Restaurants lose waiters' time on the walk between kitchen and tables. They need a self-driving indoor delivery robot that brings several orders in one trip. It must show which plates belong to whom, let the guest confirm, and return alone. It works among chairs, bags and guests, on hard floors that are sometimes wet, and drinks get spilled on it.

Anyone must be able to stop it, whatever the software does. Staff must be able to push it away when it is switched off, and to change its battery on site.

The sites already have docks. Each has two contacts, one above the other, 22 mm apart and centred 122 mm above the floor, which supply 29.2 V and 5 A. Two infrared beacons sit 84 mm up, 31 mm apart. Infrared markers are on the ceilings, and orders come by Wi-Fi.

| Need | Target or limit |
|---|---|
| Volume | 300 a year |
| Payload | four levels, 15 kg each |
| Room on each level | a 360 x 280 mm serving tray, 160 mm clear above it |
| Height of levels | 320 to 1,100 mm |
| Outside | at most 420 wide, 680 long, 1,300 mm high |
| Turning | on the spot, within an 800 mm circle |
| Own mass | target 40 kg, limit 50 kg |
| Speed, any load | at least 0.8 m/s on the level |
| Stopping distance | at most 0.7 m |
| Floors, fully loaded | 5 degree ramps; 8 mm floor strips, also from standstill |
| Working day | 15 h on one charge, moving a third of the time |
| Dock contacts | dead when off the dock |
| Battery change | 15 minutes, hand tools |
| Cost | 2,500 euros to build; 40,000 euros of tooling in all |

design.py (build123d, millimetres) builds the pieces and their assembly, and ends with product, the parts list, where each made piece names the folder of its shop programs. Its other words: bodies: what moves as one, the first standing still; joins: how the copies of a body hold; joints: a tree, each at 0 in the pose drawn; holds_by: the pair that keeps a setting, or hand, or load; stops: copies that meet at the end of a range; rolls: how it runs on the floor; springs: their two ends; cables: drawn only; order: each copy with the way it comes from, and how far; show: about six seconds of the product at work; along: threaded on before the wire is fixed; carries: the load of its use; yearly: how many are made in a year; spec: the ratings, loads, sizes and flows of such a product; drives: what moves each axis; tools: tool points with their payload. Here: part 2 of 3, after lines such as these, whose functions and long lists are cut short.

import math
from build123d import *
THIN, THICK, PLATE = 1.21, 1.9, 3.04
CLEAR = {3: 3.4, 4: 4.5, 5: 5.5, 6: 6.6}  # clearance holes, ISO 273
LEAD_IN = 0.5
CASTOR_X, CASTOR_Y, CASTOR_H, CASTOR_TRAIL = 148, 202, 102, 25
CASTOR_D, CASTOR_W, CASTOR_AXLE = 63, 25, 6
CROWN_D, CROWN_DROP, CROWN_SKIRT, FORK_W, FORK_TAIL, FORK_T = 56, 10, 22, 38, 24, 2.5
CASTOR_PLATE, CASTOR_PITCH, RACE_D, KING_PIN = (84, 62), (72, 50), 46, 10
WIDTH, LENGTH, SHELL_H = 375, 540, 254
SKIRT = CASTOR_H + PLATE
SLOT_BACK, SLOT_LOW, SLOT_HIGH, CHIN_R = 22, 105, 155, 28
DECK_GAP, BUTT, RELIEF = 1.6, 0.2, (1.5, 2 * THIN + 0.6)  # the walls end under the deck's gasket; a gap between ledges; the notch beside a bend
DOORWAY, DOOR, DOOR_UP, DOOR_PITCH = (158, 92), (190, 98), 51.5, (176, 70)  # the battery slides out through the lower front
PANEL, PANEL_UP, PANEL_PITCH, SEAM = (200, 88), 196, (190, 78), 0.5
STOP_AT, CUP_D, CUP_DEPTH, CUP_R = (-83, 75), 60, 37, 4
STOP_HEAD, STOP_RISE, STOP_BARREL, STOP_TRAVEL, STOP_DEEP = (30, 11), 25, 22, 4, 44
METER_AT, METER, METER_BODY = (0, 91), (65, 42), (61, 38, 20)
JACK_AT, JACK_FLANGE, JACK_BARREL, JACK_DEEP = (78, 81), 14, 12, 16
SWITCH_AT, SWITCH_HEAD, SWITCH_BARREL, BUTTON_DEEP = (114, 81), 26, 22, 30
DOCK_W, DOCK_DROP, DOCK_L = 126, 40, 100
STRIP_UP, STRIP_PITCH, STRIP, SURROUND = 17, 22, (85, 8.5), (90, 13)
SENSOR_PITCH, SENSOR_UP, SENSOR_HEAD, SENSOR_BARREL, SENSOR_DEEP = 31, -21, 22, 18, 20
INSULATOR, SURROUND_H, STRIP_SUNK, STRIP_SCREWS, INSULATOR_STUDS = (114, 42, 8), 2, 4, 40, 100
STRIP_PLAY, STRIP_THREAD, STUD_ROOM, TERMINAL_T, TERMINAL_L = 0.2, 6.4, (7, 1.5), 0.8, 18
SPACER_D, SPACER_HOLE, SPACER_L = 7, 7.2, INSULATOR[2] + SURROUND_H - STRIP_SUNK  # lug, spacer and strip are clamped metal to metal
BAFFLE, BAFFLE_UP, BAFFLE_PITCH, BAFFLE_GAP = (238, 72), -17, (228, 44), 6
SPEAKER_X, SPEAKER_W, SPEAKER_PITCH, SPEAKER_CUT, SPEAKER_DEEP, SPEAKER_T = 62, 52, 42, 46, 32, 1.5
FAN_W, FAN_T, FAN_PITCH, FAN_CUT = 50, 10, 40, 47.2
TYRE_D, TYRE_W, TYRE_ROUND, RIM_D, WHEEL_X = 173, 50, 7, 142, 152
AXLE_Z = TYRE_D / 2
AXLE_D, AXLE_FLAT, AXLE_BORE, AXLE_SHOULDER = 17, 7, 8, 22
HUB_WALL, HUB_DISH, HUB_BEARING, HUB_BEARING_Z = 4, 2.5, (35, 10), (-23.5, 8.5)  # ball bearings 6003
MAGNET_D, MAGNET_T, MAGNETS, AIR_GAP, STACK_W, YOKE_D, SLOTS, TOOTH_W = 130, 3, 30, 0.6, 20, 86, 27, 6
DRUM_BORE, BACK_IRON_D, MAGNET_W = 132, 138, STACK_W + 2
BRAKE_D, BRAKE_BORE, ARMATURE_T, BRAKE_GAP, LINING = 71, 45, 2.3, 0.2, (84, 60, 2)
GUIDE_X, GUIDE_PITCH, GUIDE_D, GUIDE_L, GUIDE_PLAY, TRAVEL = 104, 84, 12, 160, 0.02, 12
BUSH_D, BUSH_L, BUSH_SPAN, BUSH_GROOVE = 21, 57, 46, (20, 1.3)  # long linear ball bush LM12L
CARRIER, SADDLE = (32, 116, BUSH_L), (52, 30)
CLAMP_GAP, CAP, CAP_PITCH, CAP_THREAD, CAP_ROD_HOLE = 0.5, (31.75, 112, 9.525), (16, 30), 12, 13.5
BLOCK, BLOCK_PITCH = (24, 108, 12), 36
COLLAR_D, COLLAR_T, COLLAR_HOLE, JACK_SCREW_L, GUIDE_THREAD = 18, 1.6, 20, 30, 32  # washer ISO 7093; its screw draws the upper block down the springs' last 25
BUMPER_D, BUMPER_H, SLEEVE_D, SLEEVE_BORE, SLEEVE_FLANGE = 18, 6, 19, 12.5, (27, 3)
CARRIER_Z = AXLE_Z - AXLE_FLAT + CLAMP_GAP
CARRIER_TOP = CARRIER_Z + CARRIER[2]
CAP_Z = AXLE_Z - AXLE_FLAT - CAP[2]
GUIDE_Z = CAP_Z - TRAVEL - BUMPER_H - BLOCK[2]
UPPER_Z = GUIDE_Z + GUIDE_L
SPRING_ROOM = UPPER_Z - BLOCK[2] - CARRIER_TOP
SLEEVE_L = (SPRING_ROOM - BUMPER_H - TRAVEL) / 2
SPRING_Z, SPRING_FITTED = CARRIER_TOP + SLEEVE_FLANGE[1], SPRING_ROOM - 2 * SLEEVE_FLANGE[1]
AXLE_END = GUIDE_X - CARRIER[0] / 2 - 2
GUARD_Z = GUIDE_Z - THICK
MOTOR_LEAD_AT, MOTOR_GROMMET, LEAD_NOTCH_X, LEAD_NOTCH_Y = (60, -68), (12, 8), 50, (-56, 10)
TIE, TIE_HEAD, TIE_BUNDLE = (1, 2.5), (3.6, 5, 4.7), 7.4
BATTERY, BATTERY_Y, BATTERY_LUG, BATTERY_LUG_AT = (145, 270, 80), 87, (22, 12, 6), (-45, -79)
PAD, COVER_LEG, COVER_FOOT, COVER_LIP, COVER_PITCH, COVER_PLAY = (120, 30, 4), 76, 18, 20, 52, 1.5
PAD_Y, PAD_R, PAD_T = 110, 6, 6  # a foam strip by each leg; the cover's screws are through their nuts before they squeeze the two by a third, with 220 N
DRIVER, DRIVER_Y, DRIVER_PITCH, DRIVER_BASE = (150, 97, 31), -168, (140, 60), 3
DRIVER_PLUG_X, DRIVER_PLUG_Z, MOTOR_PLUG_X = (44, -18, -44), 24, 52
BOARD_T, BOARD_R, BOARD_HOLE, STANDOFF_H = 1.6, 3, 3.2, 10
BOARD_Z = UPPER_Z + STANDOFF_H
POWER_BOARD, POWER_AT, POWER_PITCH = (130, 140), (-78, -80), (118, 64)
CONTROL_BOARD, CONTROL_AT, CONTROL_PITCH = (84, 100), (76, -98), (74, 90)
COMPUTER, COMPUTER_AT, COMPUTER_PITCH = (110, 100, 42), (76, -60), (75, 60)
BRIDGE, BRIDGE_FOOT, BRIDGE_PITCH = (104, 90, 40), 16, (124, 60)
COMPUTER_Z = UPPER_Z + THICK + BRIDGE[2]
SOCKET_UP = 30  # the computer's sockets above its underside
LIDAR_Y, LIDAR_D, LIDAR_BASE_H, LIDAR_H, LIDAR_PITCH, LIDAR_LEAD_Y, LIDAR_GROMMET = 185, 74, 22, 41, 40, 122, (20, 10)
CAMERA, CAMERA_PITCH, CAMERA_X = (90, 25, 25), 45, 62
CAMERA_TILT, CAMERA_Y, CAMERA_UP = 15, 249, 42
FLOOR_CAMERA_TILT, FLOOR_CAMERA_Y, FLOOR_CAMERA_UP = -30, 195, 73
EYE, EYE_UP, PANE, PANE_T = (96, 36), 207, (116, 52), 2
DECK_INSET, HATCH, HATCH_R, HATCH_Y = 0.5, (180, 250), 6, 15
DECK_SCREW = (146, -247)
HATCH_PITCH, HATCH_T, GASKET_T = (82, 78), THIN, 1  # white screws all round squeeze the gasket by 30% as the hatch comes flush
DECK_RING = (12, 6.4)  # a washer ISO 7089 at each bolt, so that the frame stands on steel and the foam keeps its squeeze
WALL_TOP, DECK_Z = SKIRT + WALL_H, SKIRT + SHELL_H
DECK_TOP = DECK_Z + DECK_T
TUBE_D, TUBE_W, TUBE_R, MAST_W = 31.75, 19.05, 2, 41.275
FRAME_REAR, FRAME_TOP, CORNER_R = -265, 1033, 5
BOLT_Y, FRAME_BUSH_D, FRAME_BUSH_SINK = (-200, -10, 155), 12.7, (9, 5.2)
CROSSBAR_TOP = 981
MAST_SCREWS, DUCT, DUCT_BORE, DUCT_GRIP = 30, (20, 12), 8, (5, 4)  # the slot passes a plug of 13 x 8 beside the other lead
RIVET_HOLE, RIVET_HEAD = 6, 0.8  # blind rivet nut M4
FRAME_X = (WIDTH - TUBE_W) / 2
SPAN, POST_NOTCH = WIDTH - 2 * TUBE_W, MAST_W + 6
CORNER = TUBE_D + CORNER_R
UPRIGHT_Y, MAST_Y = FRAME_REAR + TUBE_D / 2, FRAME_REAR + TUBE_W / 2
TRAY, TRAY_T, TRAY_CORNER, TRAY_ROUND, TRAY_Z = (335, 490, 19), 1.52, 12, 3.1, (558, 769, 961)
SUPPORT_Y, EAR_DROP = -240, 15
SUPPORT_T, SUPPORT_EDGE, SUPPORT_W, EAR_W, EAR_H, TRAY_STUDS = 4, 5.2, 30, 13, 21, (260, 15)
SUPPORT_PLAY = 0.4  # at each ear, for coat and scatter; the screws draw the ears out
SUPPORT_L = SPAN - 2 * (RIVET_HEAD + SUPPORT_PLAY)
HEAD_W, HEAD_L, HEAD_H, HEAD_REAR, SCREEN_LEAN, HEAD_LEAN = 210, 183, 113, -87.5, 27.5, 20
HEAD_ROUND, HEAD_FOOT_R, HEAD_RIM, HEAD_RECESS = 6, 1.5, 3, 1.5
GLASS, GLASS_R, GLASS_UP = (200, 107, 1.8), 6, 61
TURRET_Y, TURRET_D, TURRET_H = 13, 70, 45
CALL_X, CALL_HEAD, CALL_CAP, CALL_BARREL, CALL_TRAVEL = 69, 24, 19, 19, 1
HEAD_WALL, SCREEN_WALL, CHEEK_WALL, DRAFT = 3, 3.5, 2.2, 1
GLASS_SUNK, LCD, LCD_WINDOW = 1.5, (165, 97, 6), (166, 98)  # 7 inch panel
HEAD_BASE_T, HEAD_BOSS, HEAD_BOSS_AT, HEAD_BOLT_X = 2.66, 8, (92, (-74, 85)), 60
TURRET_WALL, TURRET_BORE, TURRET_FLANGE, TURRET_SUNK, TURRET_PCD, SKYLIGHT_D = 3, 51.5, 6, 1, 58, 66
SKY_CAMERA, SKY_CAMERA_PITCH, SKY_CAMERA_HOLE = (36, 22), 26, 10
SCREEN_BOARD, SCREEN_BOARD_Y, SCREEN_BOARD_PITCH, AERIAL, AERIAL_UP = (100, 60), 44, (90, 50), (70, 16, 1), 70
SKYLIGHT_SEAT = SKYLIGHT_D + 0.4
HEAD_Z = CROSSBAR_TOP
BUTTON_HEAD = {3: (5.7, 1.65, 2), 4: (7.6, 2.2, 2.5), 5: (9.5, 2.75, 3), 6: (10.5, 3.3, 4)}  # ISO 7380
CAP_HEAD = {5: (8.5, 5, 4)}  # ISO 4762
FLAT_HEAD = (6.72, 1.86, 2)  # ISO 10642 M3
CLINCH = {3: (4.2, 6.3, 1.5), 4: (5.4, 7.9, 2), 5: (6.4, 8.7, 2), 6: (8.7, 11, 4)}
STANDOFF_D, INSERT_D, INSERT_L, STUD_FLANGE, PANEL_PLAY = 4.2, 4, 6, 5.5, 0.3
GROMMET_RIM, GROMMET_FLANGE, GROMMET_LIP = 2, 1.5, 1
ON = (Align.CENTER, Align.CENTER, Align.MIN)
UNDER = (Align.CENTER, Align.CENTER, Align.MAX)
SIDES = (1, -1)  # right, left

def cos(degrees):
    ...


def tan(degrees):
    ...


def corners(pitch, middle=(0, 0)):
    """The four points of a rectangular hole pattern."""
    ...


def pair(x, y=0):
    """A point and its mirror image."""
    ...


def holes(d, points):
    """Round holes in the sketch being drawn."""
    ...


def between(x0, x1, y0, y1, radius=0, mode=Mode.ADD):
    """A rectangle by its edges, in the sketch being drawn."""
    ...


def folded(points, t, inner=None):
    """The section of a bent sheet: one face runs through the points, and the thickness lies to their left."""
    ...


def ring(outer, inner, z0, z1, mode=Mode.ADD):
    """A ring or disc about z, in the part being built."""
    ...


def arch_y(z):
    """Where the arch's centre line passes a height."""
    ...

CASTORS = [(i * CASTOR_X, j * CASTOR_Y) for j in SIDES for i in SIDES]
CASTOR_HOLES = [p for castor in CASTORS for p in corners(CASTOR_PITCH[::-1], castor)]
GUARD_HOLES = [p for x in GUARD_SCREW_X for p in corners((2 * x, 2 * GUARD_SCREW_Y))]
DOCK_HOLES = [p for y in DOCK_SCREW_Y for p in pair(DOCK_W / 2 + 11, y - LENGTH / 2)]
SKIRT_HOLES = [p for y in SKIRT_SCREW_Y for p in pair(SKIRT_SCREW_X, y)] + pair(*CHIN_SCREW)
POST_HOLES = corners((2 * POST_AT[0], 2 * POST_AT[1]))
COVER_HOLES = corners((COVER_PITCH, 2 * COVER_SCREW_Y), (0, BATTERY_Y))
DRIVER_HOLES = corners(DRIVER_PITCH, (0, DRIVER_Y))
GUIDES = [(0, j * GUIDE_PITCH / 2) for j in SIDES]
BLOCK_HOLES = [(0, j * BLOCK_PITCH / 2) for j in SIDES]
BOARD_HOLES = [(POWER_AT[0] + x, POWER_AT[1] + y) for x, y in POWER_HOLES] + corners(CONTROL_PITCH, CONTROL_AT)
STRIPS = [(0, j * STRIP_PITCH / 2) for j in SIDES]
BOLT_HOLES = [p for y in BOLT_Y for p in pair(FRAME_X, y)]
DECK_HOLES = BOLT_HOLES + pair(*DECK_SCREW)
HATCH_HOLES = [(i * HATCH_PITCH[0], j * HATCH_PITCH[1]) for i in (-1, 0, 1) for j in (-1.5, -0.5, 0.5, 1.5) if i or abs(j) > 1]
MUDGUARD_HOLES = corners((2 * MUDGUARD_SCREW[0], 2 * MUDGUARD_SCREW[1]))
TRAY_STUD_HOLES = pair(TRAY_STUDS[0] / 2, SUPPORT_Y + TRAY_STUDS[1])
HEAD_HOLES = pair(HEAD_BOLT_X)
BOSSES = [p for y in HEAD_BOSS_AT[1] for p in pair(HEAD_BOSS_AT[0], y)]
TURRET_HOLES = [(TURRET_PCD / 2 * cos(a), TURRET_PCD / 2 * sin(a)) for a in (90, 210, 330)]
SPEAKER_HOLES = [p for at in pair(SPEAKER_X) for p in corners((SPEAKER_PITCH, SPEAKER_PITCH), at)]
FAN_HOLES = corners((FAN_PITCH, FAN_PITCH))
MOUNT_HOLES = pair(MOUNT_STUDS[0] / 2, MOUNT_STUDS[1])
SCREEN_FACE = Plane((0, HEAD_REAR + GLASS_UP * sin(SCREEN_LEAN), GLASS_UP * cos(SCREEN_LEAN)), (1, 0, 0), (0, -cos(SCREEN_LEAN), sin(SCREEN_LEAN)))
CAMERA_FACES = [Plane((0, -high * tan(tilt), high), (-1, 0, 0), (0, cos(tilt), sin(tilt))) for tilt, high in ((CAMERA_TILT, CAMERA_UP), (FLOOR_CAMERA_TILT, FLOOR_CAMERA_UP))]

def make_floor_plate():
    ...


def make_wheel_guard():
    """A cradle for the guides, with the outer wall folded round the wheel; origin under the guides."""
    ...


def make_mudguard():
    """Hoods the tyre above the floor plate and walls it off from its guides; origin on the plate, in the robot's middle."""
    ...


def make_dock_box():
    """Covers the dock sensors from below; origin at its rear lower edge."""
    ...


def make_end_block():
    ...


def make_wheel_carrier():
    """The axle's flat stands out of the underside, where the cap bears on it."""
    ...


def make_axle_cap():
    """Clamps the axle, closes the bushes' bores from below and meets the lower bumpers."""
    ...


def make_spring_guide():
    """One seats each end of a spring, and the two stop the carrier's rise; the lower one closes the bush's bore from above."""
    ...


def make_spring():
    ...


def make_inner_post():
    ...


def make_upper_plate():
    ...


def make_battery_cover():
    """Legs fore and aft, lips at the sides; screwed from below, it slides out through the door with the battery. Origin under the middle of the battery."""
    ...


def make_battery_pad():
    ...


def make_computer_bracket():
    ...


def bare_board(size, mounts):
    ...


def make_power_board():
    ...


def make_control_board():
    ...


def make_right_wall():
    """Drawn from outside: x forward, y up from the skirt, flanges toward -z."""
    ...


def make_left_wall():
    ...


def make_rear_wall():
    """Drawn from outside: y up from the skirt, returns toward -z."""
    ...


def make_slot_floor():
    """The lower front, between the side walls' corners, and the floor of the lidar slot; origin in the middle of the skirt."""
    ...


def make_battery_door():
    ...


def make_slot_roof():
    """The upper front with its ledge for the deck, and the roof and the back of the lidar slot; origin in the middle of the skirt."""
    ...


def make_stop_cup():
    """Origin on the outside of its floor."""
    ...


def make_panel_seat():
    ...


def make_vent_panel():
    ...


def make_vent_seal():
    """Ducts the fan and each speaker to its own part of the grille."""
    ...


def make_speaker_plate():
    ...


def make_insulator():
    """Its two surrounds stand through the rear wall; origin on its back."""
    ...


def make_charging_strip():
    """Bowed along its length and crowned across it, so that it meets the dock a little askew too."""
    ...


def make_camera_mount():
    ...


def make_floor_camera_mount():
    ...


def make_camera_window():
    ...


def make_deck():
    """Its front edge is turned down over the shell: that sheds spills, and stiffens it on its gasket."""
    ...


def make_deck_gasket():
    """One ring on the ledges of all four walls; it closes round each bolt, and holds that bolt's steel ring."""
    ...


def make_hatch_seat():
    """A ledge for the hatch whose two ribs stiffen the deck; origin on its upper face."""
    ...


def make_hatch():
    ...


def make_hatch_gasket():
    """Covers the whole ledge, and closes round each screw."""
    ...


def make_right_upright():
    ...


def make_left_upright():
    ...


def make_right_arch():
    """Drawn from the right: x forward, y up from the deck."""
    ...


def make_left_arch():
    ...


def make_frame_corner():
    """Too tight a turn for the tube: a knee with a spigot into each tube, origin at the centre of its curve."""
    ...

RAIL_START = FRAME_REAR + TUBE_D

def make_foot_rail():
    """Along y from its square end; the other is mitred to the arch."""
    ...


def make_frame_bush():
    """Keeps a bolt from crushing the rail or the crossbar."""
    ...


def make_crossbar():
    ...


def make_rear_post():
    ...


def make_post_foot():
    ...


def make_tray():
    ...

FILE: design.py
def make_tray_support():
    """Spans from frame to frame; origin on its upper face, over the screws in its ears."""
    x = SUPPORT_L / 2
    with BuildPart() as support:
        ears = folded([(x, -EAR_H), (x, 0), (-x, 0), (-x, -EAR_H)], SUPPORT_T)
        extrude(Plane.XZ.offset(SUPPORT_EDGE) * ears, amount=EAR_W, dir=(0, 1, 0))
        with BuildSketch():
            with Locations((0, EAR_W - SUPPORT_EDGE)):
                Trapezoid(SUPPORT_L - 6 * SUPPORT_T, SUPPORT_W - EAR_W, 45, align=(Align.CENTER, Align.MIN))
        extrude(amount=-SUPPORT_T)
        with Locations(*pair(TRAY_STUDS[0] / 2, TRAY_STUDS[1])):
            Hole(CLEAR[4] / 2)
        with Locations(Plane.YZ), Locations((0, -EAR_DROP)):
            Hole(CLEAR[4] / 2)
    return support.part


# ---------------------------------------------------------------- Head

def head_profile(rear, front, top, bottom, radius):
    """The wedge from the side, drawn in from its rear, front, top and bottom by so much."""
    y0, y1, high = HEAD_REAR + rear / cos(SCREEN_LEAN), HEAD_REAR + HEAD_L - front / cos(HEAD_LEAN), HEAD_H - top
    with BuildSketch(Plane.YZ) as profile:
        Polygon((y0 + bottom * tan(SCREEN_LEAN), bottom), (y1 - bottom * tan(HEAD_LEAN), bottom), (y1 - high * tan(HEAD_LEAN), high), (y0 + high * tan(SCREEN_LEAN), high), align=None)
        fillet(profile.vertices().group_by(Axis.Y)[-1], radius)
        fillet(profile.vertices().group_by(Axis.Y)[0], HEAD_FOOT_R)
    return profile.sketch


def head_hollow():
    with BuildPart() as hollow:
        extrude(head_profile(SCREEN_WALL, HEAD_WALL, HEAD_WALL, -5, HEAD_ROUND - HEAD_WALL), amount=HEAD_W / 2, both=True)
        with BuildSketch(Plane.XZ):
            Trapezoid(HEAD_W - 2 * (HEAD_RECESS + CHEEK_WALL), HEAD_H, 90 - DRAFT, align=ON[1:])
        extrude(amount=HEAD_L, both=True, mode=Mode.INTERSECT)
        cheeks = hollow.faces().sort_by(Axis.X)
        fillet((cheeks[0].edges() + cheeks[-1].edges()).filter_by(lambda e: e.center().Z > 1), HEAD_WALL / 2)
    return hollow.part


def make_head_shell():
    """Open below; origin over the post."""
    half, top, hollow = HEAD_W / 2, Plane.XY.offset(HEAD_H), head_hollow()
    with BuildPart() as bosses:
        with Locations(*up(BOSSES, HEAD_BASE_T)):
            Cone(HEAD_BOSS / 2, HEAD_BOSS / 2 + HEAD_H / 2 * tan(DRAFT), HEAD_H / 2, align=ON)
            Cylinder(INSERT_D / 2, INSERT_L + 1, align=ON, mode=Mode.SUBTRACT)
            Cone(INSERT_D / 2, INSERT_D / 2 - HEAD_H / 2 * tan(DRAFT), HEAD_H / 2, align=ON, mode=Mode.SUBTRACT)
    with BuildPart() as shell:
        extrude(head_profile(0, 0, 0, 0, HEAD_ROUND), amount=half, both=True)
        add(hollow - bosses.part, mode=Mode.SUBTRACT)
        cheek = head_profile(HEAD_RIM, HEAD_RIM, HEAD_RIM, HEAD_RIM, HEAD_ROUND - HEAD_RIM)
        for side in SIDES:
            extrude(Pos(side * half, 0, 0) * cheek, amount=HEAD_RECESS, dir=(-side, 0, 0), mode=Mode.SUBTRACT)
        with BuildSketch(SCREEN_FACE):
            RectangleRounded(GLASS[0] + SEAM, GLASS[1] + SEAM, GLASS_R)
        extrude(amount=-GLASS_SUNK, mode=Mode.SUBTRACT)
        with BuildSketch(SCREEN_FACE):
            Rectangle(*LCD_WINDOW)
        extrude(amount=-GLASS_SUNK - LCD[2], mode=Mode.SUBTRACT)
        with BuildSketch(top):
            with Locations((0, TURRET_Y)):
                Circle((TURRET_D + SEAM) / 2)
                Circle((TURRET_BORE - SEAM) / 2, mode=Mode.SUBTRACT)
        extrude(amount=-TURRET_SUNK, mode=Mode.SUBTRACT)
        with BuildSketch(top):
            with Locations((0, TURRET_Y)):
                Circle(SKY_CAMERA_HOLE / 2)
                with Locations(*TURRET_HOLES, *pair(SKY_CAMERA_PITCH / 2)):
                    Circle(CLEAR[3] / 2)
            with Locations((CALL_X, TURRET_Y)):
                Circle((CALL_BARREL + SEAM) / 2)
            with Locations((-CALL_X, TURRET_Y)):
                Circle((STOP_BARREL + PANEL_PLAY) / 2)
        extrude(amount=-HEAD_WALL, mode=Mode.SUBTRACT)
    return shell.part


def make_head_base():
    half = HEAD_W / 2 - HEAD_RECESS - CHEEK_WALL - SEAM
    rear = HEAD_REAR + SCREEN_WALL / cos(SCREEN_LEAN) + HEAD_BASE_T * tan(SCREEN_LEAN) + SEAM
    front = HEAD_REAR + HEAD_L - HEAD_WALL / cos(HEAD_LEAN) - HEAD_BASE_T * tan(HEAD_LEAN) - SEAM
    with BuildPart() as base:
        with BuildSketch():
            between(-half, half, rear, front, 2)
            SlotOverall(*DUCT, mode=Mode.SUBTRACT)
            holes(CLINCH[5][0], HEAD_HOLES)
            holes(STANDOFF_D, corners(SCREEN_BOARD_PITCH, (0, SCREEN_BOARD_Y)))
        extrude(amount=HEAD_BASE_T)
        with Locations(*down(BOSSES, 0)):  # flush, so that the top tray slides out under them
            CounterSinkHole(CLEAR[3] / 2, FLAT_HEAD[0] / 2, counter_sink_angle=90)
    return base.part


def make_turret():
    high = TURRET_H + TURRET_SUNK
    with BuildPart() as turret:
        Cylinder(TURRET_D / 2, high, align=ON)
        chamfer(turret.edges().group_by(Axis.Z)[-1], LEAD_IN)
        Hole(TURRET_BORE / 2)
        ring(TURRET_D - 2 * TURRET_WALL, 0, TURRET_FLANGE, high, Mode.SUBTRACT)
        ring(SKYLIGHT_SEAT, 0, high - PANE_T, high, Mode.SUBTRACT)
        with Locations(*TURRET_HOLES):
            Cylinder(1.5, TURRET_FLANGE, align=ON, mode=Mode.SUBTRACT)
    return turret.part


def make_turret_window():
    with BuildPart() as pane:
        Cylinder(SKYLIGHT_D / 2, PANE_T, align=ON)
    return pane.part


# ---------------------------------------------------------------- Bought: hub wheel, about its axle, outboard is +z

HUB_OUT, HUB_IN = TYRE_W / 2 - HUB_DISH, -TYRE_W / 2
STATOR_D = MAGNET_D - 2 * (MAGNET_T + AIR_GAP)
LINING_Z = HUB_OUT - HUB_WALL + 1 - LINING[2]
RING_D = (22.8, 26)  # outside of a bearing's inner ring, inside of its outer ring with balls and seals


def make_tyre():
    with BuildPart() as tyre:
        Cylinder(TYRE_D / 2, TYRE_W)
        fillet(tyre.edges().filter_by(GeomType.CIRCLE), TYRE_ROUND)
        Hole(RIM_D / 2)
    return tyre.part


def make_hub_drum():
    seat = HUB_BEARING_Z[1]
    with BuildPart() as drum:
        ring(RIM_D, DRUM_BORE, HUB_IN, HUB_OUT)
        ring(BACK_IRON_D, 0, -MAGNET_W / 2, MAGNET_W / 2, Mode.SUBTRACT)
        ring(RIM_D, 0, HUB_OUT - HUB_WALL + 1, HUB_OUT)
        ring(RIM_D - 22, 0, HUB_OUT, HUB_OUT + HUB_DISH)
        chamfer(drum.edges().group_by(Axis.Z)[-1], 2)
        ring(HUB_BEARING[0] + 8, HUB_BEARING[0], seat, HUB_OUT)
        ring(HUB_BEARING[0], 30, seat + HUB_BEARING[1], HUB_OUT)
    return drum.part


def make_hub_cover():
    seat = HUB_BEARING_Z[0]
    with BuildPart() as cover:
        ring(DRUM_BORE, 30, HUB_IN, HUB_IN + HUB_WALL)
        ring(HUB_BEARING[0] + 8, 30, HUB_IN, seat + HUB_BEARING[1])
        ring(HUB_BEARING[0], 0, seat, seat + HUB_BEARING[1], Mode.SUBTRACT)
    return cover.part


def make_hub_back_iron():
    """A steel ring cast into the drum; the magnets are bonded in it, and their flux returns through it."""
    with BuildPart() as iron:
        ring(BACK_IRON_D, MAGNET_D, -MAGNET_W / 2, MAGNET_W / 2)
    return iron.part


def make_hub_magnets():
    with BuildPart() as magnets:
        with BuildSketch():
            Circle(MAGNET_D / 2)
            Circle(MAGNET_D / 2 - MAGNET_T, mode=Mode.SUBTRACT)
            with PolarLocations(MAGNET_D / 2 - MAGNET_T, MAGNETS):
                Rectangle(MAGNET_T, 1.5, mode=Mode.SUBTRACT)
        extrude(amount=MAGNET_W / 2, both=True)
    return magnets.part


def stator_teeth():
    with BuildSketch() as teeth:
        with PolarLocations(YOKE_D / 2 - 1, SLOTS):
            Rectangle(STATOR_D / 2, TOOTH_W, align=(Align.MIN, Align.CENTER))
        Circle(YOKE_D / 2)
        Circle(STATOR_D / 2, mode=Mode.INTERSECT)
    return teeth.sketch


def make_hub_stator():
    with BuildPart() as stator:
        extrude(stator_teeth(), amount=STACK_W / 2, both=True)
        ring(YOKE_D - 14, 0, 2, STACK_W, Mode.SUBTRACT)
        ring(YOKE_D - 14, 0, -STACK_W, -2, Mode.SUBTRACT)
        Hole(AXLE_D / 2)
    return stator.part


def make_hub_windings():
    with BuildPart() as windings:
        ring(STATOR_D - 6, YOKE_D + 3, -STACK_W / 2 - 5, STACK_W / 2 + 5)
        extrude(stator_teeth(), amount=STACK_W / 2, both=True, mode=Mode.SUBTRACT)
    return windings.part


def make_hub_encoder():
    with BuildPart() as encoder:
        ring(YOKE_D - 18, 26, -2 - BOARD_T, -2)
    return encoder.part


def make_hub_brake():
    """Coil body on the stator's web, and the armature that its springs press on the lining; drawn lifted, as one solid."""
    face = LINING_Z - BRAKE_GAP
    with BuildPart() as brake:
        ring(BRAKE_D, BRAKE_BORE, 2, face - ARMATURE_T)
        ring(LINING[0], BRAKE_BORE, face - ARMATURE_T, face)
    return brake.part


def make_hub_axle():
    """Hollow for the lead; its flat faces -y."""
    end, shoulder = AXLE_END - WHEEL_X, GUIDE_X + CARRIER[0] / 2 - WHEEL_X
    with BuildPart() as axle:
        ring(AXLE_D, 0, end, HUB_BEARING_Z[1] + HUB_BEARING[1])
        chamfer(axle.edges().group_by(Axis.Z)[0], LEAD_IN)
        ring(AXLE_SHOULDER, 0, shoulder, HUB_BEARING_Z[0])
        ring(AXLE_BORE, 0, end, -4, Mode.SUBTRACT)
        with BuildSketch(Plane.XY.offset(end)):
            between(-AXLE_D, AXLE_D, -AXLE_D, -AXLE_FLAT)
        extrude(amount=shoulder - end, mode=Mode.SUBTRACT)
    return axle.part


def plain_ring(outer, inner, high):
    with BuildPart() as part:
        ring(outer, inner, 0, high)
    return part.part


# ---------------------------------------------------------------- Bought: castor, under its plate, the wheel trailing at -x

CASTOR_HUB = (-CASTOR_TRAIL, 0, CASTOR_D / 2 - CASTOR_H)


def make_castor_plate():
    with BuildPart() as plate:
        with BuildSketch():
            RectangleRounded(*CASTOR_PLATE, 5)
            holes(CLEAR[6], corners(CASTOR_PITCH))
        extrude(amount=-FORK_T)
        ring(RACE_D, 0, -CROWN_DROP + 0.1, -FORK_T)
        ring(KING_PIN, 0, -CROWN_DROP - FORK_T - 0.1, -FORK_T)
        ring(KING_PIN + 6, 0, -CROWN_DROP - FORK_T - 2, -CROWN_DROP - FORK_T - 0.1)
    return plate.part


def make_castor_fork():
    tail, low = -CASTOR_TRAIL - FORK_TAIL, CASTOR_HUB[2] - 8
    with BuildPart() as fork:
        for inset, top, mode in ((0, -CROWN_DROP, Mode.ADD), (FORK_T, -CROWN_DROP - FORK_T, Mode.SUBTRACT)):
            with BuildSketch(Plane.XY.offset(low)):
                Circle(CROWN_D / 2 - inset)
                between(tail, 0, inset - FORK_W / 2, FORK_W / 2 - inset)
            extrude(amount=top - low, mode=mode)
        with BuildSketch(Plane.XZ):  # the skirt falls from the nose to the axle
            Polygon((CROWN_D / 2, -CROWN_SKIRT), (0, -2 * CROWN_SKIRT + 2), (9 - CASTOR_TRAIL, low), (CROWN_D / 2, low), align=None)
        extrude(amount=CROWN_D, both=True, mode=Mode.SUBTRACT)
        Hole(KING_PIN / 2 + 0.05)
        axle = Plane(CASTOR_HUB, (0, 0, 1), (0, 1, 0))
        with Locations(axle):
            Cylinder(CASTOR_AXLE / 2, FORK_W)
        for side in SIDES:
            with BuildSketch(axle.offset(side * FORK_W / 2)):
                RegularPolygon(5, 6, major_radius=False)
            extrude(amount=side * 5)
    return fork.part


def make_castor_wheel():
    with BuildPart() as wheel:
        Cylinder(CASTOR_D / 2, CASTOR_W)
        fillet(wheel.edges().filter_by(GeomType.CIRCLE), 8)
        Cylinder(9, FORK_W - 2 * FORK_T - 0.4)
        Hole(CASTOR_AXLE / 2 + 0.05)
    return wheel.part


# ---------------------------------------------------------------- Bought: electrics

def make_battery():
    with BuildPart() as battery:
        Box(*BATTERY, align=ON)
        fillet(battery.edges().filter_by(Axis.Z), 4)
        with Locations((*BATTERY_LUG_AT, BATTERY[2])):
            Box(*BATTERY_LUG, align=ON)
    return battery.part


def make_motor_driver():
    with BuildPart() as driver:
        Box(*DRIVER[:2], DRIVER_BASE, align=ON)
        Box(DRIVER[0] - 22, *DRIVER[1:], align=ON)
        with Locations(*corners(DRIVER_PITCH)):
            Hole(CLEAR[3] / 2)
        with Locations((0, 10, DRIVER[2])), GridLocations(8, 0, 13, 1):  # cooling ribs
            Box(4, DRIVER[1] - 36, 4, align=UNDER, mode=Mode.SUBTRACT)
        with Locations(*[(x, DRIVER[1] / 2 + 5, DRIVER_PLUG_Z) for x, _ in pair(MOTOR_PLUG_X)]):  # motor plugs
            Box(24, 10, 14)
        with Locations(*[(x, 12 - DRIVER[1] / 2, DRIVER[2]) for x in DRIVER_PLUG_X]):  # plugs of CAN, stop input and supply
            Box(20, 10, 8, align=ON)
    return driver.part


def make_computer():
    with BuildPart() as computer:
        Box(*COMPUTER, align=ON)
        fillet(computer.edges().filter_by(Axis.Z), 5)
        with Locations((0, 0, COMPUTER[2])), GridLocations(8, 0, 12, 1):  # cooling ribs
            Box(4, COMPUTER[1], 5, align=UNDER, mode=Mode.SUBTRACT)
        with Locations((0, 0, SOCKET_UP)), GridLocations(18, COMPUTER[1], 5, 2):  # plugs
            Box(13, 8, 8)
        with Locations(*corners(COMPUTER_PITCH)):
            Cylinder(2, 8, align=ON, mode=Mode.SUBTRACT)
    return computer.part


def make_lidar_base():
    with BuildPart() as base:
        Cylinder(LIDAR_D / 2, LIDAR_BASE_H, align=ON)
        ring(10, 0, LIDAR_BASE_H, LIDAR_BASE_H + 8)
        with Locations(*corners((LIDAR_PITCH, LIDAR_PITCH))):
            Cylinder(1.5, 7, align=ON, mode=Mode.SUBTRACT)
    return base.part


def make_lidar_head():
    high = LIDAR_H - LIDAR_BASE_H
    with BuildPart() as head:
        ring(LIDAR_D - 2, 0, 0.1, high)
        fillet(head.edges().group_by(Axis.Z)[-1], 4)
        ring(10.1, 0, 0, 8.1, Mode.SUBTRACT)
        with BuildSketch(Plane.XZ.offset(5 - LIDAR_D / 2)):  # laser and receiver
            with Locations(*pair(9, high / 2 - 1)):
                Circle(4.5)
        extrude(amount=-5, mode=Mode.SUBTRACT)
    return head.part


def make_depth_camera():
    """Its back lies on z = 0."""
    with BuildPart() as camera:
        with BuildSketch():
            RectangleRounded(*CAMERA[:2], 10)
        extrude(amount=CAMERA[2])
        with Locations((0, 0, CAMERA[2])), GridLocations(25, 0, 3, 1):
            Cylinder(5, 1.5, align=UNDER, mode=Mode.SUBTRACT)
        with Locations(*pair(CAMERA_PITCH / 2)):
            Cylinder(1.5, 7, align=ON, mode=Mode.SUBTRACT)
    return camera.part


def make_ceiling_camera():
    with BuildPart() as camera:
        Cylinder(SKY_CAMERA[0] / 2, SKY_CAMERA[1], align=ON)
        ring(16, 0, SKY_CAMERA[1], TURRET_H - PANE_T - 2)
        with Locations(*pair(SKY_CAMERA_PITCH / 2)):
            Cylinder(1.5, 7, align=ON, mode=Mode.SUBTRACT)
    return camera.part


def make_touch_screen():
    """The glass lies on z = 0, the panel behind it."""
    with BuildPart() as screen:
        with BuildSketch():
            RectangleRounded(*GLASS[:2], GLASS_R)
        extrude(amount=GLASS[2])
        Box(*LCD, align=UNDER)
    return screen.part


def make_screen_board():
    with BuildPart() as board:
        add(bare_board(SCREEN_BOARD, corners(SCREEN_BOARD_PITCH)))
        with Locations((0, 8, BOARD_T)):
            Box(30, 26, 8, align=ON)
        with Locations((0, -20, BOARD_T)), GridLocations(13, 0, 6, 1):  # plugs
            Box(10, 8, 8, align=ON)
    return board.part


def make_aerial():
    with BuildPart() as aerial:
        Box(*AERIAL, align=ON)
    return aerial.part


def make_speaker():
    """Its flange lies on z = 0, the magnet toward +z."""
    with BuildPart() as speaker:
        with BuildSketch():
            RectangleRounded(SPEAKER_W, SPEAKER_W, 4)
            holes(CLEAR[3], corners((SPEAKER_PITCH, SPEAKER_PITCH)))
        extrude(amount=SPEAKER_T)
        Cone(SPEAKER_CUT / 2 + 1, 15, 18, align=ON)
        ring(40, 0, 18, SPEAKER_DEEP)
        Cone(SPEAKER_CUT / 2 - 1, 7, 11, align=ON, mode=Mode.SUBTRACT)
    return speaker.part


def make_fan():
    with BuildPart() as fan:
        with BuildSketch():
            RectangleRounded(FAN_W, FAN_W, 4)
            holes(FAN_CUT, [(0, 0)])
            holes(4.3, FAN_HOLES)
        extrude(amount=FAN_T)
        ring(25, 0, 0, FAN_T - 1)
        with BuildSketch():  # struts
            with PolarLocations(18, 3):
                Rectangle(13, 3)
        extrude(amount=2)
        with Locations((0, 0, 5.8)), PolarLocations(17, 7):  # blades
            Box(10.5, 9, 0.8, rotation=(30, 0, 0))
    return fan.part


def make_stop_body():
    """Panel parts seat on z = 0 and face +z."""
    with BuildPart() as body:
        ring(28, 0, 0, STOP_RISE - STOP_HEAD[1] - STOP_TRAVEL)
        ring(STOP_BARREL, 0, -13, 0)
        ring(16.1, 0, 0, STOP_RISE, Mode.SUBTRACT)
    return body.part


def make_stop_head():
    with BuildPart() as head:
        ring(STOP_HEAD[0], 0, STOP_RISE - STOP_HEAD[1], STOP_RISE)
        fillet(head.edges().group_by(Axis.Z)[-1], 2)
        ring(16, 0, STOP_TRAVEL + 1, STOP_RISE - 1)
    return head.part


def make_stop_contacts():
    with BuildPart() as contacts:
        with Locations((0, 0, -13)):
            Box(29, 29, 6, align=UNDER)
            with GridLocations(10, 0, 2, 1):
                Box(9.7, 36, STOP_DEEP - 13, align=UNDER)
    return contacts.part


def make_battery_meter():
    with BuildPart() as meter:
        Box(*METER, 1, align=ON)
        Box(*METER_BODY, align=UNDER)
        for side in SIDES:  # spring clips
            with BuildSketch(Plane.XZ):
                x = side * METER_BODY[0] / 2
                Polygon((x - side, -THIN), (x + side * 0.7, -THIN), (x, -THIN - 5), (x - side, -THIN - 5), align=None)
            extrude(amount=5, both=True)
            with Locations((x - side * 2, 0, -0.2)):
                Box(1.6, 12, METER_BODY[2] - 4, align=UNDER, mode=Mode.SUBTRACT)
    return meter.part


def make_charge_jack():
    with BuildPart() as jack:
        with BuildSketch():
            RectangleRounded(JACK_FLANGE, JACK_FLANGE, 1.5)
        extrude(amount=1.2)
        ring(JACK_BARREL, 0, -JACK_DEEP, 0)
        ring(6.3, 2.45, -9, 2, Mode.SUBTRACT)  # barrel plug 5.5 x 2.5
        ring(2.5, 0, -2, 2, Mode.SUBTRACT)
    return jack.part


def push_button(head, high, barrel):
    with BuildPart() as button:
        Cylinder(head / 2, high, align=ON)
        fillet(button.edges().group_by(Axis.Z)[-1], high / 3)
        ring(barrel, 0, -16, 0)
        ring(barrel - 3, 0, -BUTTON_DEEP, -16)
    return button.part


def make_call_button():
    with BuildPart() as button:
        add(push_button(CALL_HEAD, 1.5, CALL_BARREL))
        ring(CALL_CAP + 0.1, 0, 1.5 - CALL_TRAVEL, 1.5, Mode.SUBTRACT)
        ring(14.1, 0, -6 - CALL_TRAVEL, 1.5, Mode.SUBTRACT)
    return button.part


def make_call_cap():
    with BuildPart() as cap:
        ring(CALL_CAP, 0, 1.5, 2.7)
        fillet(cap.edges().group_by(Axis.Z)[-1], 1)
        ring(14, 0, -6, 1.5)
    return cap.part


def make_dock_sensor():
    with BuildPart() as sensor:
        Cylinder(SENSOR_HEAD / 2, 3, align=ON)
        fillet(sensor.edges().group_by(Axis.Z)[-1], 1.2)
        ring(SENSOR_BARREL, 0, -SENSOR_DEEP, 0)
        ring(13, 0, -1, 3, Mode.SUBTRACT)
    return sensor.part


def make_ring_terminal():
    with BuildPart() as terminal:
        with BuildSketch():
            Circle(4.25)
            between(0, 9, -2, 2)
            holes(4.3, [(0, 0)])
        extrude(amount=TERMINAL_T)
        with BuildSketch(Plane.YZ.offset(8)):
            with Locations((0, 2.5)):
                Circle(2.45)
        extrude(amount=TERMINAL_L - 8)
    return terminal.part


# ---------------------------------------------------------------- Bought: standard parts

def socket_screw(d, length, heads=BUTTON_HEAD):
    head, high, key = heads[d]
    with BuildPart() as screw:
        ring(d, 0, -length, 0)
        chamfer(screw.edges().group_by(Axis.Z)[0], 0.1 * d)
        Cylinder(head / 2, high, align=ON)
        fillet(screw.edges().group_by(Axis.Z)[-1], 0.8 * high if heads is BUTTON_HEAD else 0.4)
        with BuildSketch(Plane.XY.offset(high)):
            RegularPolygon(key / 2, 6, major_radius=False)
        extrude(amount=-0.6 * high, mode=Mode.SUBTRACT)
    return screw.part


def make_head_screw():
    head, high, key = FLAT_HEAD
    with BuildPart() as screw:
        Cone(1.5, head / 2, high, align=UNDER)
        ring(3, 0, -8, 0)
        with BuildSketch():
            RegularPolygon(key / 2, 6, major_radius=False)
        extrude(amount=-0.6 * high, mode=Mode.SUBTRACT)
    return screw.part


def hex_nut(d, flats, high):
    with BuildPart() as nut:
        with BuildSketch():
            RegularPolygon(flats / 2, 6, major_radius=False)
            holes(d, [(0, 0)])
        extrude(amount=high)
    return nut.part


def make_flange_nut():
    with BuildPart() as nut:
        add(hex_nut(4, 7, 4.6))
        ring(10, 4, 0, 1)
    return nut.part


def clinch_nut(d):
    shank, body, high = CLINCH[d]
    with BuildPart() as nut:
        ring(body, d, 0, high)
        ring(shank, d, -0.9, 0)
    return nut.part


def make_insert():
    with BuildPart() as insert:
        ring(INSERT_D, 3, -INSERT_L, 0)
    return insert.part


def make_rivet_nut():
    with BuildPart() as nut:
        ring(9, 4, 0, RIVET_HEAD)
        ring(RIVET_HOLE, 4, -10, 0)
        ring(4.5, 0, -5, RIVET_HEAD, Mode.SUBTRACT)
    return nut.part


def weld_stud(length):
    with BuildPart() as stud:
        ring(STUD_FLANGE, 0, 0, 1)
        ring(4, 0, 1, length)
    return stud.part


def make_guide_rod():
    with BuildPart() as rod:
        Cylinder((GUIDE_D - GUIDE_PLAY) / 2, GUIDE_L, align=ON)
        chamfer(rod.edges().filter_by(GeomType.CIRCLE), LEAD_IN)
        ring(6, 0, 0, GUIDE_THREAD, Mode.SUBTRACT)
        ring(6, 0, GUIDE_L - GUIDE_THREAD, GUIDE_L, Mode.SUBTRACT)
    return rod.part


def make_guide_bush():
    with BuildPart() as bush:
        Cylinder(BUSH_D / 2, BUSH_L, align=ON)
        chamfer(bush.edges().filter_by(GeomType.CIRCLE), 0.4)
        for z in ((BUSH_L - BUSH_SPAN) / 2, (BUSH_L + BUSH_SPAN) / 2 - BUSH_GROOVE[1]):
            ring(BUSH_D, BUSH_GROOVE[0], z, z + BUSH_GROOVE[1], Mode.SUBTRACT)
        Hole(GUIDE_D / 2 + GUIDE_PLAY)
    return bush.part


def make_cable_tie():
    """Drawn tight round its leads, its tail cut off."""
    with BuildPart() as tie:
        ring(TIE_BUNDLE + 2 * TIE[0], TIE_BUNDLE, 0, TIE[1])
        with Locations((TIE_BUNDLE / 2, 0, 0)):
            Box(*TIE_HEAD, align=(Align.MIN, Align.CENTER, Align.MIN))
    return tie.part

def grommet(t, hole, bore):
    """For a round hole or a slot. It is split, so that it goes round a lead that has its plugs on; the split closes in the hole."""
    def outline(z, more):
        with BuildSketch(Plane.XY.offset(z), mode=Mode.PRIVATE) as section:
            if isinstance(hole, tuple):
                SlotOverall(hole[0] + 2 * more, hole[1] + 2 * more)
            else:
                Circle(hole / 2 + more)
        return section.sketch

    with BuildPart() as part:
        extrude(outline(0, GROMMET_FLANGE), amount=GROMMET_RIM)
        fillet(part.edges().group_by(Axis.Z)[-1], 0.8)
        extrude(outline(0, 0), amount=-t)
        loft([outline(-t, GROMMET_LIP), outline(-t - 3, -LEAD_IN / 2)])
        Hole(bore / 2)
    return part.part


# ---------------------------------------------------------------- Places

FLIP = Rot(180, 0, 0)
REAR = Pos(0, -LENGTH / 2, SKIRT) * Plane.XZ.location  # x across, y up, z out of the rear face
PROFILE = Plane.YZ.location  # x forward, y up, z to the right
DRIVES = [Rot(0, 0, turn) * Pos(GUIDE_X, 0, 0) for turn in (0, 180)]
HUBS = [drive * Pos(WHEEL_X - GUIDE_X, 0, AXLE_Z) * PROFILE for drive in DRIVES]
RODS = [drive * Pos(*guide) for drive in DRIVES for guide in GUIDES]
SWIVELS = [Pos(x, y, CASTOR_H) * Rot(0, 0, math.copysign(90, y)) for x, y in CASTORS]
PANEL_AT = REAR * Pos(0, PANEL_UP, -THIN)
BAFFLE_AT = PANEL_AT * Pos(0, BAFFLE_UP, -BAFFLE_GAP - THICK)
DOOR_AT = Pos(0, LENGTH / 2, SKIRT + DOOR_UP) * Rot(0, 0, 180) * Plane.XZ.location
STOP = REAR * Pos(*STOP_AT, -THIN - CUP_DEPTH)
INSULATOR_AT = REAR * Pos(0, STRIP_UP, -THIN - INSULATOR[2])
TERMINALS = [INSULATOR_AT * Pos(STRIP_SCREWS / 2, y) * FLIP * Rot(0, 0, 180) for _, y in STRIPS]
MOUNTS = [Pos(x, y, SKIRT + SLOT_HIGH + THIN) for x, y in ((-CAMERA_X, CAMERA_Y), (CAMERA_X, FLOOR_CAMERA_Y))]
CAMERAS = [mount * face.location for mount, face in zip(MOUNTS, CAMERA_FACES)]
SUPPORTS = [Pos(0, SUPPORT_Y, z) for z in TRAY_Z] + [Pos(0, arch_y(z - EAR_DROP), z) for z in TRAY_Z]
EARS = [support * Pos(side * SPAN / 2, 0, -EAR_DROP) * Rot(0, -90 * side, 0) for support in SUPPORTS for side in SIDES]
HEAD = Pos(0, MAST_Y, HEAD_Z)
TURRET = HEAD * Pos(0, TURRET_Y, HEAD_H - TURRET_SUNK)
CALL = HEAD * Pos(CALL_X, TURRET_Y, HEAD_H)
HEAD_STOP = HEAD * Pos(-CALL_X, TURRET_Y, HEAD_H)
STOPS = [STOP, HEAD_STOP]
SCREEN = HEAD * SCREEN_FACE.location * Pos(0, 0, -GLASS_SUNK)
AERIAL_AT = HEAD * Pos(0, HEAD_REAR + HEAD_L - HEAD_WALL / cos(HEAD_LEAN) - AERIAL_UP * tan(HEAD_LEAN), AERIAL_UP) * Rot(90 + HEAD_LEAN, 0, 0)


def up(points, z, frame=Location()):
    """Places at these points of a frame, facing its +z."""
    return [frame * Pos(x, y, z) for x, y in points]


def down(points, z, frame=Location()):
    return [place * FLIP for place in up(points, z, frame)]


def each(shape, places):
    return [place * shape for place in places]


if __name__ == "__main__":
    m3x5, m3x6, m3x8, m4x6, m4x8, m4x12 = (socket_screw(*size) for size in ((3, 5), (3, 6), (3, 8), (4, 6), (4, 8), (4, 12)))
    m5x10, m5x35, m6x12, nut_m4 = socket_screw(5, 10), socket_screw(5, 35, CAP_HEAD), socket_screw(6, 12), hex_nut(4, 7, 5)
    standoff, bumper = plain_ring(STANDOFF_D, 3, STANDOFF_H), plain_ring(BUMPER_D, GUIDE_D + 0.4, BUMPER_H)
    bearings = [hub * Pos(0, 0, z) for hub in HUBS for z in HUB_BEARING_Z]
    sensors = up(pair(SENSOR_PITCH / 2, SENSOR_UP), 0, REAR)
    lidar_holes = corners((LIDAR_PITCH, LIDAR_PITCH), (0, LIDAR_Y))
    screen_board_holes = corners(SCREEN_BOARD_PITCH, (0, SCREEN_BOARD_Y))
    assembly = Compound(children=[
        Pos(0, 0, CASTOR_H) * make_floor_plate(),  # Floor plate-1
        *each(clinch_nut(6), up(CASTOR_HOLES, SKIRT)),  # Castor nut
        *each(clinch_nut(5), up(GUARD_HOLES, SKIRT)),  # Guard nut
        *each(grommet(PLATE, *MOTOR_GROMMET), up(pair(*MOTOR_LEAD_AT), SKIRT)),  # Motor grommet
        *each(make_castor_plate(), SWIVELS),  # Castor plate
        *each(make_castor_fork(), SWIVELS),  # Castor fork
        *each(make_castor_wheel(), [s * Pos(*CASTOR_HUB) * Rot(90, 0, 0) for s in SWIVELS]),  # Castor wheel
        *each(socket_screw(6, 10), down(CASTOR_HOLES, CASTOR_H - FORK_T)),  # Castor screw
        *each(make_wheel_guard(), [d * Pos(0, 0, GUARD_Z) for d in DRIVES]),  # Wheel guard
        *each(m5x10, down(GUARD_HOLES, CASTOR_H - THICK)),  # Guard screw
        Pos(0, THIN - LENGTH / 2, SKIRT - DOCK_DROP) * make_dock_box(),  # Dock box-1
        *each(clinch_nut(4), up(DOCK_HOLES, SKIRT)),  # Dock box nut
        *each(m4x6, down(DOCK_HOLES, CASTOR_H - THIN)),  # Dock box screw
        *each(make_end_block(), [d * Pos(0, 0, z) for z in (GUIDE_Z, UPPER_Z - BLOCK[2]) for d in DRIVES]),  # End block
        *each(make_guide_rod(), [r * Pos(0, 0, GUIDE_Z) for r in RODS]),  # Guide rod
        *each(m6x12, [r * Pos(0, 0, GUARD_Z) * FLIP for r in RODS]),  # Guide screw
        *each(plain_ring(COLLAR_D, 6.4, COLLAR_T), [r * Pos(0, 0, UPPER_Z) for r in RODS]),  # Guide collar
        *each(socket_screw(6, JACK_SCREW_L), [r * Pos(0, 0, UPPER_Z + COLLAR_T) for r in RODS]),  # Collar screw
        *each(m5x10, [p for d in DRIVES for p in down(BLOCK_HOLES, GUARD_Z, d)] + [p for d in DRIVES for p in up(BLOCK_HOLES, UPPER_Z + THICK, d)]),  # Block screw
        *each(bumper, [r * Pos(0, 0, z) for z in (GUIDE_Z + BLOCK[2], CARRIER_TOP + SLEEVE_L) for r in RODS]),  # Bumper
        *each(make_wheel_carrier(), [d * Pos(0, 0, CARRIER_Z) for d in DRIVES]),  # Wheel carrier
        *each(make_guide_bush(), [r * Pos(0, 0, CARRIER_Z) for r in RODS]),  # Guide bush
        *each(make_axle_cap(), [d * Pos(0, 0, CAP_Z) for d in DRIVES]),  # Axle cap
        *each(socket_screw(5, 20, CAP_HEAD), [p for d in DRIVES for p in down(corners(CAP_PITCH), CAP_Z, d)]),  # Cap screw
        *each(make_spring(), [r * Pos(0, 0, SPRING_Z) for r in RODS]),  # Spring
        *each(make_spring_guide(), [r * Pos(0, 0, CARRIER_TOP + SLEEVE_L) * FLIP for r in RODS] + [r * Pos(0, 0, CARRIER_TOP + SPRING_ROOM - SLEEVE_L) for r in RODS]),  # Spring guide
        *each(make_hub_axle(), HUBS),  # Hub axle
        *each(make_hub_stator(), HUBS),  # Hub stator
        *each(make_hub_windings(), HUBS),  # Hub windings
        *each(make_hub_encoder(), HUBS),  # Hub encoder
        *each(make_hub_brake(), HUBS),  # Hub brake
        *each(plain_ring(*LINING), [hub * Pos(0, 0, LINING_Z) for hub in HUBS]),  # Hub lining
        *each(plain_ring(RING_D[0], AXLE_D, HUB_BEARING[1]), bearings),  # Hub inner ring
        *each(plain_ring(HUB_BEARING[0], RING_D[0] + 0.1, HUB_BEARING[1]), bearings),  # Hub outer ring
        *each(make_hub_magnets(), HUBS),  # Hub magnets
        *each(make_hub_back_iron(), HUBS),  # Hub back iron
        *each(make_hub_drum(), HUBS),  # Hub drum
        *each(make_hub_cover(), HUBS),  # Hub cover
        *each(make_tyre(), HUBS),  # Tyre
        *each(make_mudguard(), [d * Pos(-GUIDE_X, 0, SKIRT) for d in DRIVES]),  # Mudguard
        *each(m4x6, up(MUDGUARD_HOLES, SKIRT + THIN)),  # Mudguard screw
        Pos(0, DRIVER_Y, SKIRT) * make_motor_driver(),  # Motor driver-1
        *each(m3x6, up(DRIVER_HOLES, SKIRT + DRIVER_BASE)),  # Driver screw
        Pos(0, BATTERY_Y, SKIRT) * make_battery(),  # Battery-1
        *each(make_battery_pad(), up([(0, BATTERY_Y + j * PAD_Y) for j in SIDES], SKIRT + BATTERY[2] + PAD[2] - PAD_T)),  # Battery pad
        Pos(0, BATTERY_Y, SKIRT) * make_battery_cover(),  # Battery cover-1
        *each(clinch_nut(4), up(COVER_HOLES, SKIRT + THIN)),  # Cover nut
        *each(socket_screw(4, 10), down(COVER_HOLES, CASTOR_H)),  # Cover screw
        *each(make_inner_post(), up(POST_HOLES, SKIRT)),  # Inner post
        *each(socket_screw(5, 12), down(POST_HOLES, CASTOR_H) + up(POST_HOLES, UPPER_Z + THICK)),  # Post screw
        Pos(0, 0, UPPER_Z) * make_upper_plate(),  # Upper plate-1
        *each(clinch_nut(4), down(corners(BRIDGE_PITCH, COMPUTER_AT), UPPER_Z)),  # Bracket nut
        *each(standoff, up(BOARD_HOLES, UPPER_Z)),  # Board standoff
        Pos(*POWER_AT, BOARD_Z) * make_power_board(),  # Power board-1
        Pos(*CONTROL_AT, BOARD_Z) * make_control_board(),  # Control board-1
        *each(m3x6, up(BOARD_HOLES, BOARD_Z + BOARD_T)),  # Board screw
        Pos(*COMPUTER_AT, UPPER_Z + THICK) * make_computer_bracket(),  # Computer bracket-1
        Pos(*COMPUTER_AT, COMPUTER_Z) * make_computer(),  # Computer-1
        *each(m4x6, down(corners(COMPUTER_PITCH, COMPUTER_AT), COMPUTER_Z - THIN)),  # Computer screw
        *each(m4x6, up(corners(BRIDGE_PITCH, COMPUTER_AT), UPPER_Z + THICK + THIN)),  # Bracket screw
        Pos(WIDTH / 2, 0, SKIRT) * PROFILE * make_right_wall(),  # Right wall-1
        Pos(-WIDTH / 2, 0, SKIRT) * PROFILE * make_left_wall(),  # Left wall-1
        REAR * make_rear_wall(),  # Rear wall-1
        Pos(0, 0, SKIRT) * make_slot_floor(),  # Slot floor-1
        Pos(0, 0, SKIRT) * make_slot_roof(),  # Slot roof-1
        DOOR_AT * make_battery_door(),  # Battery door-1
        *each(clinch_nut(3), down(corners(DOOR_PITCH), -THIN, DOOR_AT)),  # Door nut
        *each(m3x6, up(corners(DOOR_PITCH), THIN, DOOR_AT)),  # Door screw
        *each(clinch_nut(4), up(SKIRT_HOLES, SKIRT + THIN)),  # Skirt nut
        *each(m4x8, down(SKIRT_HOLES, CASTOR_H)),  # Skirt screw
        *each(clinch_nut(5), down(BOLT_HOLES, WALL_TOP - THIN)),  # Frame nut
        *each(clinch_nut(4), down(pair(*DECK_SCREW), WALL_TOP - THIN)),  # Deck nut
        STOP * Pos(0, 0, -THIN) * make_stop_cup(),  # Stop cup-1
        *each(make_stop_body(), STOPS),  # Stop body
        *each(make_stop_head(), STOPS),  # Stop head
        *each(hex_nut(STOP_BARREL, 27, 5), [STOP * Pos(0, 0, -THIN) * FLIP, HEAD_STOP * Pos(0, 0, -HEAD_WALL) * FLIP]),  # Stop nut
        *each(make_stop_contacts(), STOPS),  # Stop contacts
        REAR * Pos(*METER_AT) * make_battery_meter(),  # Battery meter-1
        REAR * Pos(*JACK_AT) * make_charge_jack(),  # Charge jack-1
        REAR * Pos(*JACK_AT, -THIN) * FLIP * hex_nut(JACK_BARREL, 14, 3),  # Jack nut-1
        REAR * Pos(*SWITCH_AT) * push_button(SWITCH_HEAD, 4, SWITCH_BARREL),  # Power button-1
        REAR * Pos(*SWITCH_AT, -THIN) * FLIP * hex_nut(SWITCH_BARREL, 25, 3),  # Power button nut-1
        *each(make_dock_sensor(), sensors),  # Dock sensor
        *each(hex_nut(SENSOR_BARREL, 22, 4), [s * Pos(0, 0, -THIN) * FLIP * Rot(0, 0, 30) for s in sensors]),  # Sensor nut
        *each(weld_stud(16), down(pair(INSULATOR_STUDS / 2, STRIP_UP), -THIN, REAR)),  # Insulator stud
        INSULATOR_AT * make_insulator(),  # Insulator-1
        *each(nut_m4, down(pair(INSULATOR_STUDS / 2), 0, INSULATOR_AT)),  # Insulator nut
        *each(make_charging_strip(), up(STRIPS, SPACER_L, INSULATOR_AT)),  # Charging strip
        *each(plain_ring(SPACER_D, 4.3, SPACER_L), up(corners((STRIP_SCREWS, STRIP_PITCH)), 0, INSULATOR_AT)),  # Strip spacer
        *each(make_ring_terminal(), TERMINALS),  # Ring terminal
        *each(plain_ring(9, 4.3, TERMINAL_T), down([(-STRIP_SCREWS / 2, y) for _, y in STRIPS], 0, INSULATOR_AT)),  # Strip washer
        *each(m4x12, down(corners((STRIP_SCREWS, STRIP_PITCH)), -TERMINAL_T, INSULATOR_AT)),  # Strip screw
        PANEL_AT * Pos(0, 0, -THICK) * make_panel_seat(),  # Panel seat-1
        *each(plain_ring(STANDOFF_D, 3, BAFFLE_GAP), down(corners(BAFFLE_PITCH, (0, BAFFLE_UP)), 0, PANEL_AT)),  # Seat standoff
        *each(clinch_nut(3), down(corners(PANEL_PITCH), -THICK, PANEL_AT)),  # Panel nut
        PANEL_AT * make_vent_panel(),  # Vent panel-1
        *each(m3x5, up(corners(PANEL_PITCH), THIN, PANEL_AT)),  # Panel screw
        BAFFLE_AT * make_speaker_plate(),  # Speaker plate-1
        BAFFLE_AT * Pos(0, 0, THICK) * make_vent_seal(),  # Vent seal-1
        *each(m3x6, down(corners(BAFFLE_PITCH), 0, BAFFLE_AT)),  # Speaker plate screw
        *each(make_speaker(), down(pair(SPEAKER_X), 0, BAFFLE_AT)),  # Speaker
        *each(m3x8, up(SPEAKER_HOLES, THICK, BAFFLE_AT)),  # Speaker screw
        *each(hex_nut(3, 5.5, 4), down(SPEAKER_HOLES, -SPEAKER_T, BAFFLE_AT)),  # Speaker nut
        BAFFLE_AT * FLIP * make_fan(),  # Fan-1
        *each(socket_screw(4, 18), up(FAN_HOLES, THICK, BAFFLE_AT)),  # Fan screw
        *each(nut_m4, down(FAN_HOLES, -FAN_T, BAFFLE_AT)),  # Fan nut
        Pos(0, LIDAR_Y, SKIRT + SLOT_LOW) * make_lidar_base(),  # Lidar base-1
        Pos(0, LIDAR_Y, SKIRT + SLOT_LOW + LIDAR_BASE_H) * make_lidar_head(),  # Lidar head-1
        *each(m3x6, down(lidar_holes, SKIRT + SLOT_LOW - THIN)),  # Lidar screw
        Pos(0, LIDAR_LEAD_Y, SKIRT + SLOT_LOW) * grommet(THIN, *LIDAR_GROMMET),  # Lidar grommet-1
        *each(weld_stud(10), [p for mount in MOUNTS for p in up(MOUNT_HOLES, 0, mount)]),  # Mount stud
        MOUNTS[0] * make_camera_mount(),  # Camera mount-1
        MOUNTS[1] * make_floor_camera_mount(),  # Floor camera mount-1
        *each(make_flange_nut(), [p for mount in MOUNTS for p in up(MOUNT_HOLES, THIN, mount)]),  # Mount nut
        *each(make_depth_camera(), CAMERAS),  # Depth camera
        *each(m3x6, [p for camera in CAMERAS for p in down(pair(CAMERA_PITCH / 2), -THIN, camera)]),  # Camera screw
        *each(make_camera_window(), [p * Plane.XZ.location for p in up(pair(-CAMERA_X, LENGTH / 2 - THIN), SKIRT + EYE_UP)]),  # Camera window
        Pos(0, 0, WALL_TOP) * make_deck_gasket(),  # Deck gasket-1
        *each(plain_ring(*DECK_RING, DECK_GAP), up(DECK_HOLES, WALL_TOP)),  # Deck ring
        Pos(0, 0, DECK_Z) * make_deck(),  # Deck-1
        *each(m4x8, up(pair(*DECK_SCREW), DECK_TOP)),  # Deck screw
        Pos(0, HATCH_Y, DECK_Z) * make_hatch_seat(),  # Hatch seat-1
        *each(clinch_nut(3), down(HATCH_HOLES, DECK_Z - THIN, Pos(0, HATCH_Y))),  # Hatch nut
        Pos(0, HATCH_Y, DECK_Z) * make_hatch_gasket(),  # Hatch gasket-1
        Pos(0, HATCH_Y, DECK_TOP - HATCH_T) * make_hatch(),  # Hatch-1
        *each(m3x6, up(HATCH_HOLES, DECK_TOP, Pos(0, HATCH_Y))),  # Hatch screw
        Pos(FRAME_X, UPRIGHT_Y, DECK_TOP) * make_right_upright(),  # Right upright-1
        Pos(-FRAME_X, UPRIGHT_Y, DECK_TOP) * make_left_upright(),  # Left upright-1
        Pos(FRAME_X, 0, DECK_TOP) * PROFILE * make_right_arch(),  # Right arch-1
        Pos(-FRAME_X, 0, DECK_TOP) * PROFILE * make_left_arch(),  # Left arch-1
        *each(make_frame_corner(), [p * PROFILE for p in up(pair(FRAME_X, FRAME_REAR + CORNER), FRAME_TOP - CORNER)]),  # Frame corner
        *each(make_foot_rail(), up(pair(FRAME_X, RAIL_START), DECK_TOP + TUBE_D / 2)),  # Foot rail
        *each(make_frame_bush(), up(BOLT_HOLES, DECK_TOP + TUBE_D) + down(HEAD_HOLES, -TUBE_D, HEAD)),  # Frame bush
        *each(m5x35, up(BOLT_HOLES, DECK_TOP + TUBE_D - FRAME_BUSH_SINK[1])),  # Frame bolt
        Pos(0, MAST_Y, CROSSBAR_TOP - TUBE_D / 2) * make_crossbar(),  # Crossbar-1
        Pos(0, MAST_Y, DECK_TOP) * make_rear_post(),  # Rear post-1
        Pos(0, MAST_Y, DECK_TOP) * make_post_foot(),  # Post foot-1
        *each(m3x6, down(pair(MAST_SCREWS / 2, MAST_Y), DECK_Z)),  # Post foot screw
        Pos(0, MAST_Y, DECK_Z) * FLIP * grommet(DUCT_GRIP[0], DUCT, DUCT_BORE),  # Post grommet-1
        *each(make_rivet_nut(), EARS),  # Support nut
        *each(make_tray_support(), SUPPORTS),  # Tray support
        *each(socket_screw(4, 16), [ear * Pos(0, 0, RIVET_HEAD + SUPPORT_PLAY + SUPPORT_T) for ear in EARS]),  # Support screw
        *each(make_tray(), [Pos(0, 0, z) for z in TRAY_Z]),  # Tray
        *each(plain_ring(4, 0, 12), [p for z in TRAY_Z for p in down(TRAY_STUD_HOLES, z + TRAY_T)]),  # Tray stud
        *each(nut_m4, [p for z in TRAY_Z for p in down(TRAY_STUD_HOLES, z - SUPPORT_T)]),  # Tray nut
        HEAD * make_head_base(),  # Head base-1
        *each(clinch_nut(5), up(HEAD_HOLES, HEAD_BASE_T, HEAD)),  # Head nut
        *each(m5x35, down(HEAD_HOLES, FRAME_BUSH_SINK[1] - TUBE_D, HEAD)),  # Head bolt
        HEAD * Pos(0, 0, HEAD_BASE_T) * grommet(DUCT_GRIP[1], DUCT, DUCT_BORE),  # Head grommet-1
        *each(make_cable_tie(), [*up(pair(*MOTOR_LEAD_AT), SKIRT + GROMMET_RIM), HEAD * Pos(0, 0, HEAD_BASE_T + GROMMET_RIM)]),  # Cable tie
        *each(standoff, up(screen_board_holes, 0, HEAD)),  # Head standoff
        HEAD * Pos(0, SCREEN_BOARD_Y, STANDOFF_H) * make_screen_board(),  # Screen board-1
        *each(m3x6, up(screen_board_holes, STANDOFF_H + BOARD_T, HEAD)),  # Screen board screw
        HEAD * make_head_shell(),  # Head shell-1
        *each(make_insert(), down(BOSSES, HEAD_BASE_T, HEAD)),  # Head insert
